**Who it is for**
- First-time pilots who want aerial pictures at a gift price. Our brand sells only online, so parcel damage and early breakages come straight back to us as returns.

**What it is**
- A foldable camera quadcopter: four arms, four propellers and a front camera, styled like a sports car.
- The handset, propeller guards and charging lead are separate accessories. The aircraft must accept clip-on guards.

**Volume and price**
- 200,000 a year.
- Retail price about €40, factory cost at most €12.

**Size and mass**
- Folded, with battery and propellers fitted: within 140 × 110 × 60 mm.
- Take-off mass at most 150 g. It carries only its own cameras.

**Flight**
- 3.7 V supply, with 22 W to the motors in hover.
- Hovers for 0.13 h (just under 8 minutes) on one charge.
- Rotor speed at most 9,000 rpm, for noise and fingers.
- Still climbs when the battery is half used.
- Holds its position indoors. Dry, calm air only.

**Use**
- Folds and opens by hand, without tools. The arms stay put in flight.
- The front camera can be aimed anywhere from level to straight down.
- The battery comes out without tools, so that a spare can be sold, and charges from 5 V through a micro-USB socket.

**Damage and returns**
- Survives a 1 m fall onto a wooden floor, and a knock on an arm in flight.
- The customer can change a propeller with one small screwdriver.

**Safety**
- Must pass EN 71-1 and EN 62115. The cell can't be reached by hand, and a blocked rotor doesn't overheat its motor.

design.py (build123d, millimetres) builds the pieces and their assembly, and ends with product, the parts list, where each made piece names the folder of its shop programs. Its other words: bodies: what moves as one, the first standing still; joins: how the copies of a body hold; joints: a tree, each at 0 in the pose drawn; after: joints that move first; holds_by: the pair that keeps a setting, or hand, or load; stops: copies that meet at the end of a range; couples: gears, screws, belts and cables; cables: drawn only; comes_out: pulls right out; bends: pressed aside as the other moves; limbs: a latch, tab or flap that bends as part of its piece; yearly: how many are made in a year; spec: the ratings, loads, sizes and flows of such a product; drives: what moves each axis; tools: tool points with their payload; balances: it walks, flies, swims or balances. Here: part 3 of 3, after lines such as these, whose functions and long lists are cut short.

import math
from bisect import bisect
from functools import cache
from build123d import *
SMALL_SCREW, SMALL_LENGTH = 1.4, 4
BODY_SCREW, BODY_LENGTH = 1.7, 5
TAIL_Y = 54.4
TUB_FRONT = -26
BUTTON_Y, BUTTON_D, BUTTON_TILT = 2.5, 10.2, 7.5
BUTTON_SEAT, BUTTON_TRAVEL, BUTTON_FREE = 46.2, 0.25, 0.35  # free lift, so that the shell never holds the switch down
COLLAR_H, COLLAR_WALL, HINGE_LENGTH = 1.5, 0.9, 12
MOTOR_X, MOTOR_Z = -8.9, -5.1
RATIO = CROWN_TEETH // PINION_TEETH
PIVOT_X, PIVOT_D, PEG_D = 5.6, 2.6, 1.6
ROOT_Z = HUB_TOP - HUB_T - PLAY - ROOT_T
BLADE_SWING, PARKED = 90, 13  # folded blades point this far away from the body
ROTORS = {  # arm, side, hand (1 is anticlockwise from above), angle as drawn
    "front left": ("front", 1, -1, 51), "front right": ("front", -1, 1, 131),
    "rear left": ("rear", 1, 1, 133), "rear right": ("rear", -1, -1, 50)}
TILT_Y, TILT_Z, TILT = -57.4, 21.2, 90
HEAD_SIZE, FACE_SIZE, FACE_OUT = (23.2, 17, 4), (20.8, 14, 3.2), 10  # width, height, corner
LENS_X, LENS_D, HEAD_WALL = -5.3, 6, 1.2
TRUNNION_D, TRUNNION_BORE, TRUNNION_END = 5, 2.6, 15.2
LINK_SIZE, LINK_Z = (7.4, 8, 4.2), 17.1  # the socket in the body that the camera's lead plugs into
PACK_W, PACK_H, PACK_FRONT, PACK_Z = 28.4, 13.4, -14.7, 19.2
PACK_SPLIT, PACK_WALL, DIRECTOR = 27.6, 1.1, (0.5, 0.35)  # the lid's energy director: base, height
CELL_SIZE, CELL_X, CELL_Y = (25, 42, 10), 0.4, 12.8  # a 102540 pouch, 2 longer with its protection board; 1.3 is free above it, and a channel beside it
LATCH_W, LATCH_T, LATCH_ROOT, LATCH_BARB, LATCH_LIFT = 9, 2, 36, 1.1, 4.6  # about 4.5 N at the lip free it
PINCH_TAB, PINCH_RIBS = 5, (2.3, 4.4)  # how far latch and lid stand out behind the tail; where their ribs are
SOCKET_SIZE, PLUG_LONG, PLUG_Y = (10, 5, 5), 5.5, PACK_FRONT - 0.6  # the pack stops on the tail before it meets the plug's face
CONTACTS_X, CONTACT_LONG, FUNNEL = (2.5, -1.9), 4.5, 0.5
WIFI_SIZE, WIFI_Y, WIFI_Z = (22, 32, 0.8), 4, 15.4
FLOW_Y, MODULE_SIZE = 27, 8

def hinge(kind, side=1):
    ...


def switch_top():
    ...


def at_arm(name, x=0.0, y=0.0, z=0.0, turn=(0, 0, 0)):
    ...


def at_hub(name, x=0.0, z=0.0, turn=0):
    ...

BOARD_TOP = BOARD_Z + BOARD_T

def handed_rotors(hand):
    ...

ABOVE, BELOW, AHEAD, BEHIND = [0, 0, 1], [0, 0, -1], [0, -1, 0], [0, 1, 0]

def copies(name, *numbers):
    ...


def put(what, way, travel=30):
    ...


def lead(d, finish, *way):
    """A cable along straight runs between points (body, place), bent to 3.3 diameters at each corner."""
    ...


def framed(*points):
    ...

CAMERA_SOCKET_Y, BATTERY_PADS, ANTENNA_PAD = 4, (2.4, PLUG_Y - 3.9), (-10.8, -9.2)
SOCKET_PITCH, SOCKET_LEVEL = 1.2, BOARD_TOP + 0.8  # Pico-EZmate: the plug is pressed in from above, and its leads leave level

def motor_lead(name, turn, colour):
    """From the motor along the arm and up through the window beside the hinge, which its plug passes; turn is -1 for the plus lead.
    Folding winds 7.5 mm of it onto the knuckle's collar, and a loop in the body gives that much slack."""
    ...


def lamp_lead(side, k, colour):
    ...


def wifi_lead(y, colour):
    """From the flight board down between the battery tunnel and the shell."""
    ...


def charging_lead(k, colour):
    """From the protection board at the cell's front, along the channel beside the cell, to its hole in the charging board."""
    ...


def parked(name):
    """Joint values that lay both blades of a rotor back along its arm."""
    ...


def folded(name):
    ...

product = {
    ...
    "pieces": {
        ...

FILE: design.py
        "Switch plunger": {"bought": "tactile switch 6 x 6 x 7 SMD, 1.6 N, 12 V 50 mA", "material": "plastic", "finish": "black plastic", "grams": 0.05},
        "Cell": {"bought": "lithium polymer battery cell 102540, 3.7 V 0.9 Ah 25C with protection board and thermistor", "material": "aluminium", "finish": "aluminium", "grams": 22},
        "Battery socket": {"bought": "two-pole blade battery socket 12 A with flange and lead-in funnels", "material": "PA6", "finish": "black plastic", "grams": 0.5},
        "Battery plug": {"bought": "two-pole blade battery plug 12 A, right angle, for board mounting", "material": "PA6", "finish": "black plastic", "grams": 1.1},
        "Camera socket": {"bought": "wire-to-wire socket with its plug, 4 poles at 1.25 mm, 1 A", "material": "PA6", "finish": "white plastic", "grams": 0.2},
        **{name: {"bought": f"TAPPING {BODY_SCREW}x{BODY_LENGTH}"} for name in ("Body screw", "Camera screw")},
        "Hinge screw": {"bought": f"TAPPING {SMALL_SCREW}x{HINGE_LENGTH}"},
        **{name: {"bought": f"TAPPING {SMALL_SCREW}x{SMALL_LENGTH}"} for name in ("Cover screw", "Leg screw", "Propeller screw", "Cheek screw", "Housing screw", "WiFi screw", "Tunnel screw", "Board screw")},
    },
    "bodies": {
        "frame": ["Lower shell-1"],
        "camera": ["Camera head front-1", "Camera head back-1", "Faceplate-1", "Camera module-1", "Friction ring-1", "Friction ring-2"],
        "battery": ["Battery tray-1", "Battery lid-1", "Cell-1", "Battery socket-1", "Charging board-1"],
        "button": ["Power button-1", "Switch plunger-1"],
    },
    "joins": [
        ["Left headlight lens-1", "Upper shell-1", "glue"], ["Right headlight lens-1", "Upper shell-1", "glue"],
        ["Headlight LED-1", "Lower shell-1", "glue"], ["Headlight LED-2", "Lower shell-1", "glue"], ["Optical flow camera-1", "Lower shell-1", "glue"],
        ["Barometer foam-1", "Flight board-1", "glue"], ["Power switch-1", "Flight board-1", "solder"], ["Battery plug-1", "Flight board-1", "solder"],
        ["Power button-1", "Switch plunger-1", "press"],
        ["Camera head back-1", "Camera head front-1", "glue"], ["Faceplate-1", "Camera head front-1", "glue"],
        ["Charging board-1", "Battery tray-1", "glue"], ["Camera socket-1", "Lower shell-1", "glue"],
        ["Cell-1", "Battery tray-1", "glue"],  # by double-sided tape
        ["Battery lid-1", "Battery tray-1", "weld"],  # by ultrasound
    ],
    "joints": [
        {"name": "camera tilt", "type": "hinge", "on": "frame", "moves": "camera", "at": [0, TILT_Y, TILT_Z], "axis": [1, 0, 0], "range": [0, TILT], "holds_by": ["Friction ring-1", "Camera housing bottom-1"]},
        {"name": "battery slide", "type": "slide", "on": "frame", "moves": "battery", "at": [0, 0, PACK_SPLIT], "axis": BEHIND, "range": [0, 74], "comes_out": True, "after": {"battery latch": LATCH_LIFT}, "holds_by": ["Battery tray-1", "Lower shell-1"]},
        # The switch's own dome pushes plunger and button back up
        {"name": "power button", "type": "slide", "on": "frame", "moves": "button", "at": [0, BUTTON_Y, switch_top()], "axis": BELOW, "range": [0, BUTTON_TRAVEL], "holds_by": "hand"},
    ],
    "limbs": [{"name": "battery latch", "of": "Battery tray-1", "box": [[-LATCH_W / 2 - 0.3, LATCH_ROOT + 0.3, PACK_Z - 1.5], [LATCH_W / 2 + 0.3, TAIL_Y + PINCH_TAB + 1, PACK_Z + LATCH_T + 0.3]], "at": [0, LATCH_ROOT + 0.3, PACK_Z + LATCH_T / 2], "axis": [1, 0, 0], "range": [0, LATCH_LIFT]}],
    "stops": [
        {"joint": "camera tilt", "at": 0, "between": ["Camera head back-1", "Camera housing bottom-1"]},
        {"joint": "camera tilt", "at": TILT, "between": ["Camera head back-1", "Camera housing top-1"]},
        {"joint": "battery slide", "at": 0, "between": ["Battery tray-1", "Lower shell-1"]},
        *({"joint": "power button", "at": at, "between": ["Switch plunger-1", "Power switch-1"]} for at in (0, BUTTON_TRAVEL)),
    ],
    "couples": [], "drives": [], "bends": [],
    "tools": [{"on": "Camera module-1", "at": [LENS_X, TILT_Y - FACE_OUT, TILT_Z], "payload_kg": 0}],

    # Rails: the cell gives 3.7 V, 6 A in hover and 8 A at full throttle, through its protection board and the 12 A blade plug under the flight board.
    # Each motor (1.9 A at full throttle) hangs on that rail and on its own 5 A MOSFET, by two 28 AWG leads and a 3 A Pico-EZmate plug; it has no brake or encoder.
    # The controller reads a 20 milliohm shunt under each MOSFET: it ends the pulse at 2.8 A, and stops all four motors when a rotor stays blocked for 0.3 s.
    # It also reads the pack's voltage, and caps the motors' mean voltage at what a pack at 3.7 V gives them.
    # The anticlockwise motors (white and black leads) are wound the other way round.
    # The power switch latches a switched rail: this feeds the WiFi board and its two cameras (0.3 A, Pico-EZmate plug), the headlights (30 mA, JST SH plug),
    # and a 3.0 V regulator (40 mA) for controller, radio, inertial unit and barometer. The stop button is on the handset; pulling the battery cuts everything.
    # The front camera's lead has a loop of slack and plugs into the camera socket, so that the camera comes off with two screws.
    # Out of the aircraft, the pack takes 5 V at its micro-USB socket, and the charging board gives the cell 0.3 A.
    "cables": [
        *(motor_lead(name, turn, f"{colour} plastic") for name in ROTORS for turn, colour in zip((-1, 1), ("red", "blue") if ROTORS[name][2] < 0 else ("white", "black"))),
        *(lamp_lead(side, k, f"{colour} plastic") for side in (1, -1) for k, colour in ((1, "red"), (-1, "black"))),
        *(wifi_lead(CAMERA_SOCKET_Y + (k - 1.5) * SOCKET_PITCH, f"{colour} plastic") for k, colour in enumerate(("yellow", "white", "black", "red"))),
        lead(1, "black plastic", ("camera", (LENS_X, TILT_Y - 4, TILT_Z)), ("camera", (LENS_X, TILT_Y, TILT_Z)), ("camera", (4, TILT_Y, TILT_Z)),
             *framed((TRUNNION_END - 2, TILT_Y, TILT_Z), (17.6, TILT_Y, TILT_Z), (14.4, -42.5, TILT_Z), (-11, -42.5, LINK_Z), (-9.5, -33.4, LINK_Z), (0, -33, LINK_Z), (0, TUB_FRONT + 0.6, LINK_Z))),
        lead(1, "black plastic", *framed((0, TUB_FRONT + LINK_SIZE[1], LINK_Z), (0, WIFI_Y - 15.5, LINK_Z))),
        lead(0.3, "#c98a2b plastic", *framed((0, WIFI_Y + 15.5, WIFI_Z + 1.7), (0, FLOW_Y - 5.5, WIFI_Z + 1.7), (0, FLOW_Y - MODULE_SIZE / 2, WIFI_Z + 0.8))),
        # The radio's quarter-wave antenna, laid along the shell
        lead(0.5, "white plastic", *framed((*ANTENNA_PAD, BOARD_TOP), (*ANTENNA_PAD, BOARD_TOP + 2.5), (-15.5, -2, BOARD_TOP + 2.5), (-17.1, 18, BOARD_TOP + 1))),
        *(lead(1.4, f"{colour} silicone", ("battery", (x, PACK_FRONT + SOCKET_SIZE[1], PACK_SPLIT)), ("battery", (x, CELL_Y - CELL_SIZE[1] / 2, PACK_SPLIT))) for x, colour in zip(CONTACTS_X, ("red", "black"))),
        *(charging_lead(k, f"{colour} plastic") for k, colour in enumerate(("red", "yellow", "black"))),
    ],
    "spec": {"grams": 132, "volts": 3.7, "watts": 22, "run_hours": 0.13, "use": "toy", "rpm": 9000},
}

built_aside, propellers = [], []
for n, (name, (kind, side, hand, angle)) in enumerate(ROTORS.items(), 1):
    the = lambda piece: f"{piece}-{n}"
    arm_copy, cover = f"{name.capitalize()} arm-1", f"{kind.capitalize()} arm cover-{1 if side > 0 else 2}"
    first = 2 * handed_rotors(hand).index(name) + 1
    blades = copies("Clockwise blade" if hand < 0 else "Anticlockwise blade", first, first + 1)
    bushes, screws = copies("Bush", 2 * n - 1, 2 * n), copies("Cover screw", 3 * n - 2, 3 * n - 1, 3 * n)
    screws += copies("Leg screw", 2 * n - 1, 2 * n) * (kind == "front")
    outward = (at_arm(name, 1).position - at_arm(name).position).normalized()
    product["bodies"] |= {
        f"{name} arm": [arm_copy, cover, the("Motor"), *bushes, *screws],
        f"{name} motor": [the("Motor rotor"), the("Pinion")],
        f"{name} rotor": [the(piece) for piece in ("Rotor shaft", "Crown gear", "Propeller carrier", "Hub bottom", "Hub top", "Propeller screw")],
        f"{name} blade A": blades[:1], f"{name} blade B": blades[1:]}
    product["joins"] += [[bush_copy, arm_copy, "press"] for bush_copy in bushes] + [
        [the("Motor"), arm_copy, "glue"], [the("Pinion"), the("Motor rotor"), "press"], [the("Crown gear"), the("Rotor shaft"), "press"],
        [the("Propeller carrier"), the("Rotor shaft"), "press"], [the("Hub top"), the("Hub bottom"), "press"]]
    behind = name.replace("front", "rear")  # the rear arm folds first
    product["joints"] += [
        {"name": f"{name} fold", "type": "hinge", "on": "frame", "moves": f"{name} arm", "at": hinge(kind, side), "axis": ABOVE, "range": sorted((0, folded(name))),
         "holds_by": [the("Detent spring"), arm_copy], "after": parked(name) | ({**parked(behind), f"{behind} fold": folded(behind)} if kind == "front" else {})},
        {"name": f"{name} rotor", "type": "hinge", "on": f"{name} arm", "moves": f"{name} rotor", "at": at_arm(name).position, "axis": ABOVE},
        {"name": f"{name} motor", "type": "hinge", "on": f"{name} arm", "moves": f"{name} motor", "at": at_arm(name, MOTOR_X, 0, MOTOR_Z).position, "axis": outward},
        *({"name": f"{name} blade {letter}", "type": "hinge", "on": f"{name} rotor", "moves": f"{name} blade {letter}", "at": at_hub(name, PIVOT_X, ROOT_Z, turn).position, "axis": ABOVE,
           "range": [-BLADE_SWING, BLADE_SWING], "holds_by": "load"} for letter, turn in (("A", 0), ("B", 180)))]  # the blades swing freely, and spinning throws them out
    product["stops"] += [
        {"joint": f"{name} fold", "at": 0, "between": [arm_copy, "Lower shell-1"]},
        {"joint": f"{name} fold", "at": folded(name), "between": [arm_copy, "Upper shell-1" if kind == "front" else "Camera housing bottom-1"]},
        *({"joint": f"{name} blade {letter}", "at": way * BLADE_SWING, "between": [blade_copy, the("Hub bottom")]} for letter, blade_copy in zip("AB", blades) for way in (1, -1))]
    product["couples"].append({"follows": f"{name} motor", "drive": f"{name} rotor", "ratio": -RATIO, "between": [the("Pinion"), the("Crown gear")]})
    # With 85% for the gears, hover takes 3 mN m at 7,100 rpm and 1.45 A, and the peak 2.45 A. With the drop in cell, leads and switch,
    # full throttle is 8,100 rpm at 3.7 V (thrust 1.3 times the weight). The voltage cap holds a full pack to the same; without it that would reach 8,900 rpm (1.6 times).
    product["drives"].append({"joint": f"{name} rotor", "by": [the("Motor"), the("Motor rotor")], "rated": 0.0033, "peak": 0.0053, "speed": 48600})
    product["bends"].append([the("Detent spring"), arm_copy])
    built_aside += [
        {"group": f"{name} motor", "steps": [{"put": [the("Motor"), the("Motor rotor")]}, put(the("Pinion"), outward, 6)]},
        {"group": f"{name} gear", "steps": [{"put": [the("Crown gear")]}, put(the("Rotor shaft"), ABOVE, 6)]},
        {"group": f"{name} arm", "steps": [
            {"put": [arm_copy]}, put(bushes[0], ABOVE, 8), put(bushes[1], BELOW, 10), put(f"@{name} motor", BELOW, 15), put(f"@{name} gear", BELOW, 20),
            put(the("Propeller carrier"), ABOVE, 8), put(cover, BELOW, 8), put(screws, BELOW, 8)]},
        {"group": f"{name} propeller", "steps": [{"put": [the("Hub top")]}, put(blades, BELOW, 8), put(the("Hub bottom"), BELOW, 8)]}]
    propellers += [put(f"@{name} propeller", ABOVE, 12), put(the("Propeller screw"), ABOVE, 8)]

product["order"] = [
    *built_aside,
    {"group": "board", "steps": [
        {"put": ["Flight board-1"]}, put(["Power switch-1", "Switch plunger-1"], ABOVE, 8), put("Battery plug-1", BELOW, 8), put(["Barometer foam-1", "Power button-1"], ABOVE, 8)]},
    {"group": "roof", "steps": [{"put": ["Upper shell-1"]}, put(["Left headlight lens-1", "Right headlight lens-1"], BELOW, 35)]},
    {"group": "head", "steps": [
        {"put": ["Camera head front-1"]}, put("Faceplate-1", AHEAD, 6), put("Camera module-1", BEHIND, 15), put("Camera head back-1", BEHIND, 12),
        put("Friction ring-1", [1, 0, 0], 6), put("Friction ring-2", [-1, 0, 0], 6)]},
    {"group": "camera", "steps": [
        {"put": ["Camera housing bottom-1"]}, put("@head", ABOVE, 20), put("Camera housing top-1", ABOVE, 20),
        put(copies("Cheek screw", 1, 2), ABOVE, 15), put(copies("Housing screw", 1, 2), BELOW, 15)]},
    {"group": "battery", "steps": [{"put": ["Battery tray-1"]}, put(["Cell-1", "Battery socket-1", "Charging board-1"], ABOVE, 12), put("Battery lid-1", ABOVE, 12)]},
    {"put": ["Lower shell-1"]},
    put(["Optical flow camera-1", "WiFi board-1", "Camera socket-1"], ABOVE, 40), put(copies("WiFi screw", 1, 2), ABOVE, 40),
    put("Battery tunnel-1", ABOVE, 40), put(copies("Tunnel screw", 1, 2), ABOVE, 40),
    put([*copies("Detent spring", 1, 2, 3, 4), *copies("Headlight LED", 1, 2), "Grille-1"], ABOVE, 40),
    *(put(f"@{name} arm", ABOVE, 40) for name in reversed(ROTORS)),
    put("@board", ABOVE, 20), put(copies("Board screw", 1, 2, 3, 4), ABOVE, 20),
    # The arms stand on their posts and the leads are plugged in, so the roof comes down on a body that stays upright
    put("@roof", ABOVE, 40), put([*copies("Hinge screw", 1, 2, 3, 4), *copies("Body screw", 1, 2, 3, 4, 5, 6)], BELOW, 30),
    put("@camera", BELOW, 40), put(copies("Camera screw", 1, 2), BELOW, 35),
    *propellers,
    put("@battery", BEHIND, 80),
]

spin = lambda turns: {f"{name} rotor": 360 * turns * hand for name, (_, _, hand, _) in ROTORS.items()}
product["show"] = [
    {"move": {"power button": BUTTON_TRAVEL}, "seconds": 0.2}, {"move": {"power button": 0}, "light": True, "seconds": 0.2},
    {"move": {**spin(3), "camera tilt": TILT}, "seconds": 1.6, "steady": True},
    {"move": {**spin(6), "camera tilt": 0}, "seconds": 1.6, "steady": True},
    {"move": {joint: value + spin(6).get(joint, 0) for name in ROTORS for joint, value in parked(name).items()}, "seconds": 0.8},
    *({"move": {f"{name} fold": folded(name) for name in ROTORS if ROTORS[name][0] == kind}, "seconds": 1} for kind in ("rear", "front")),
]
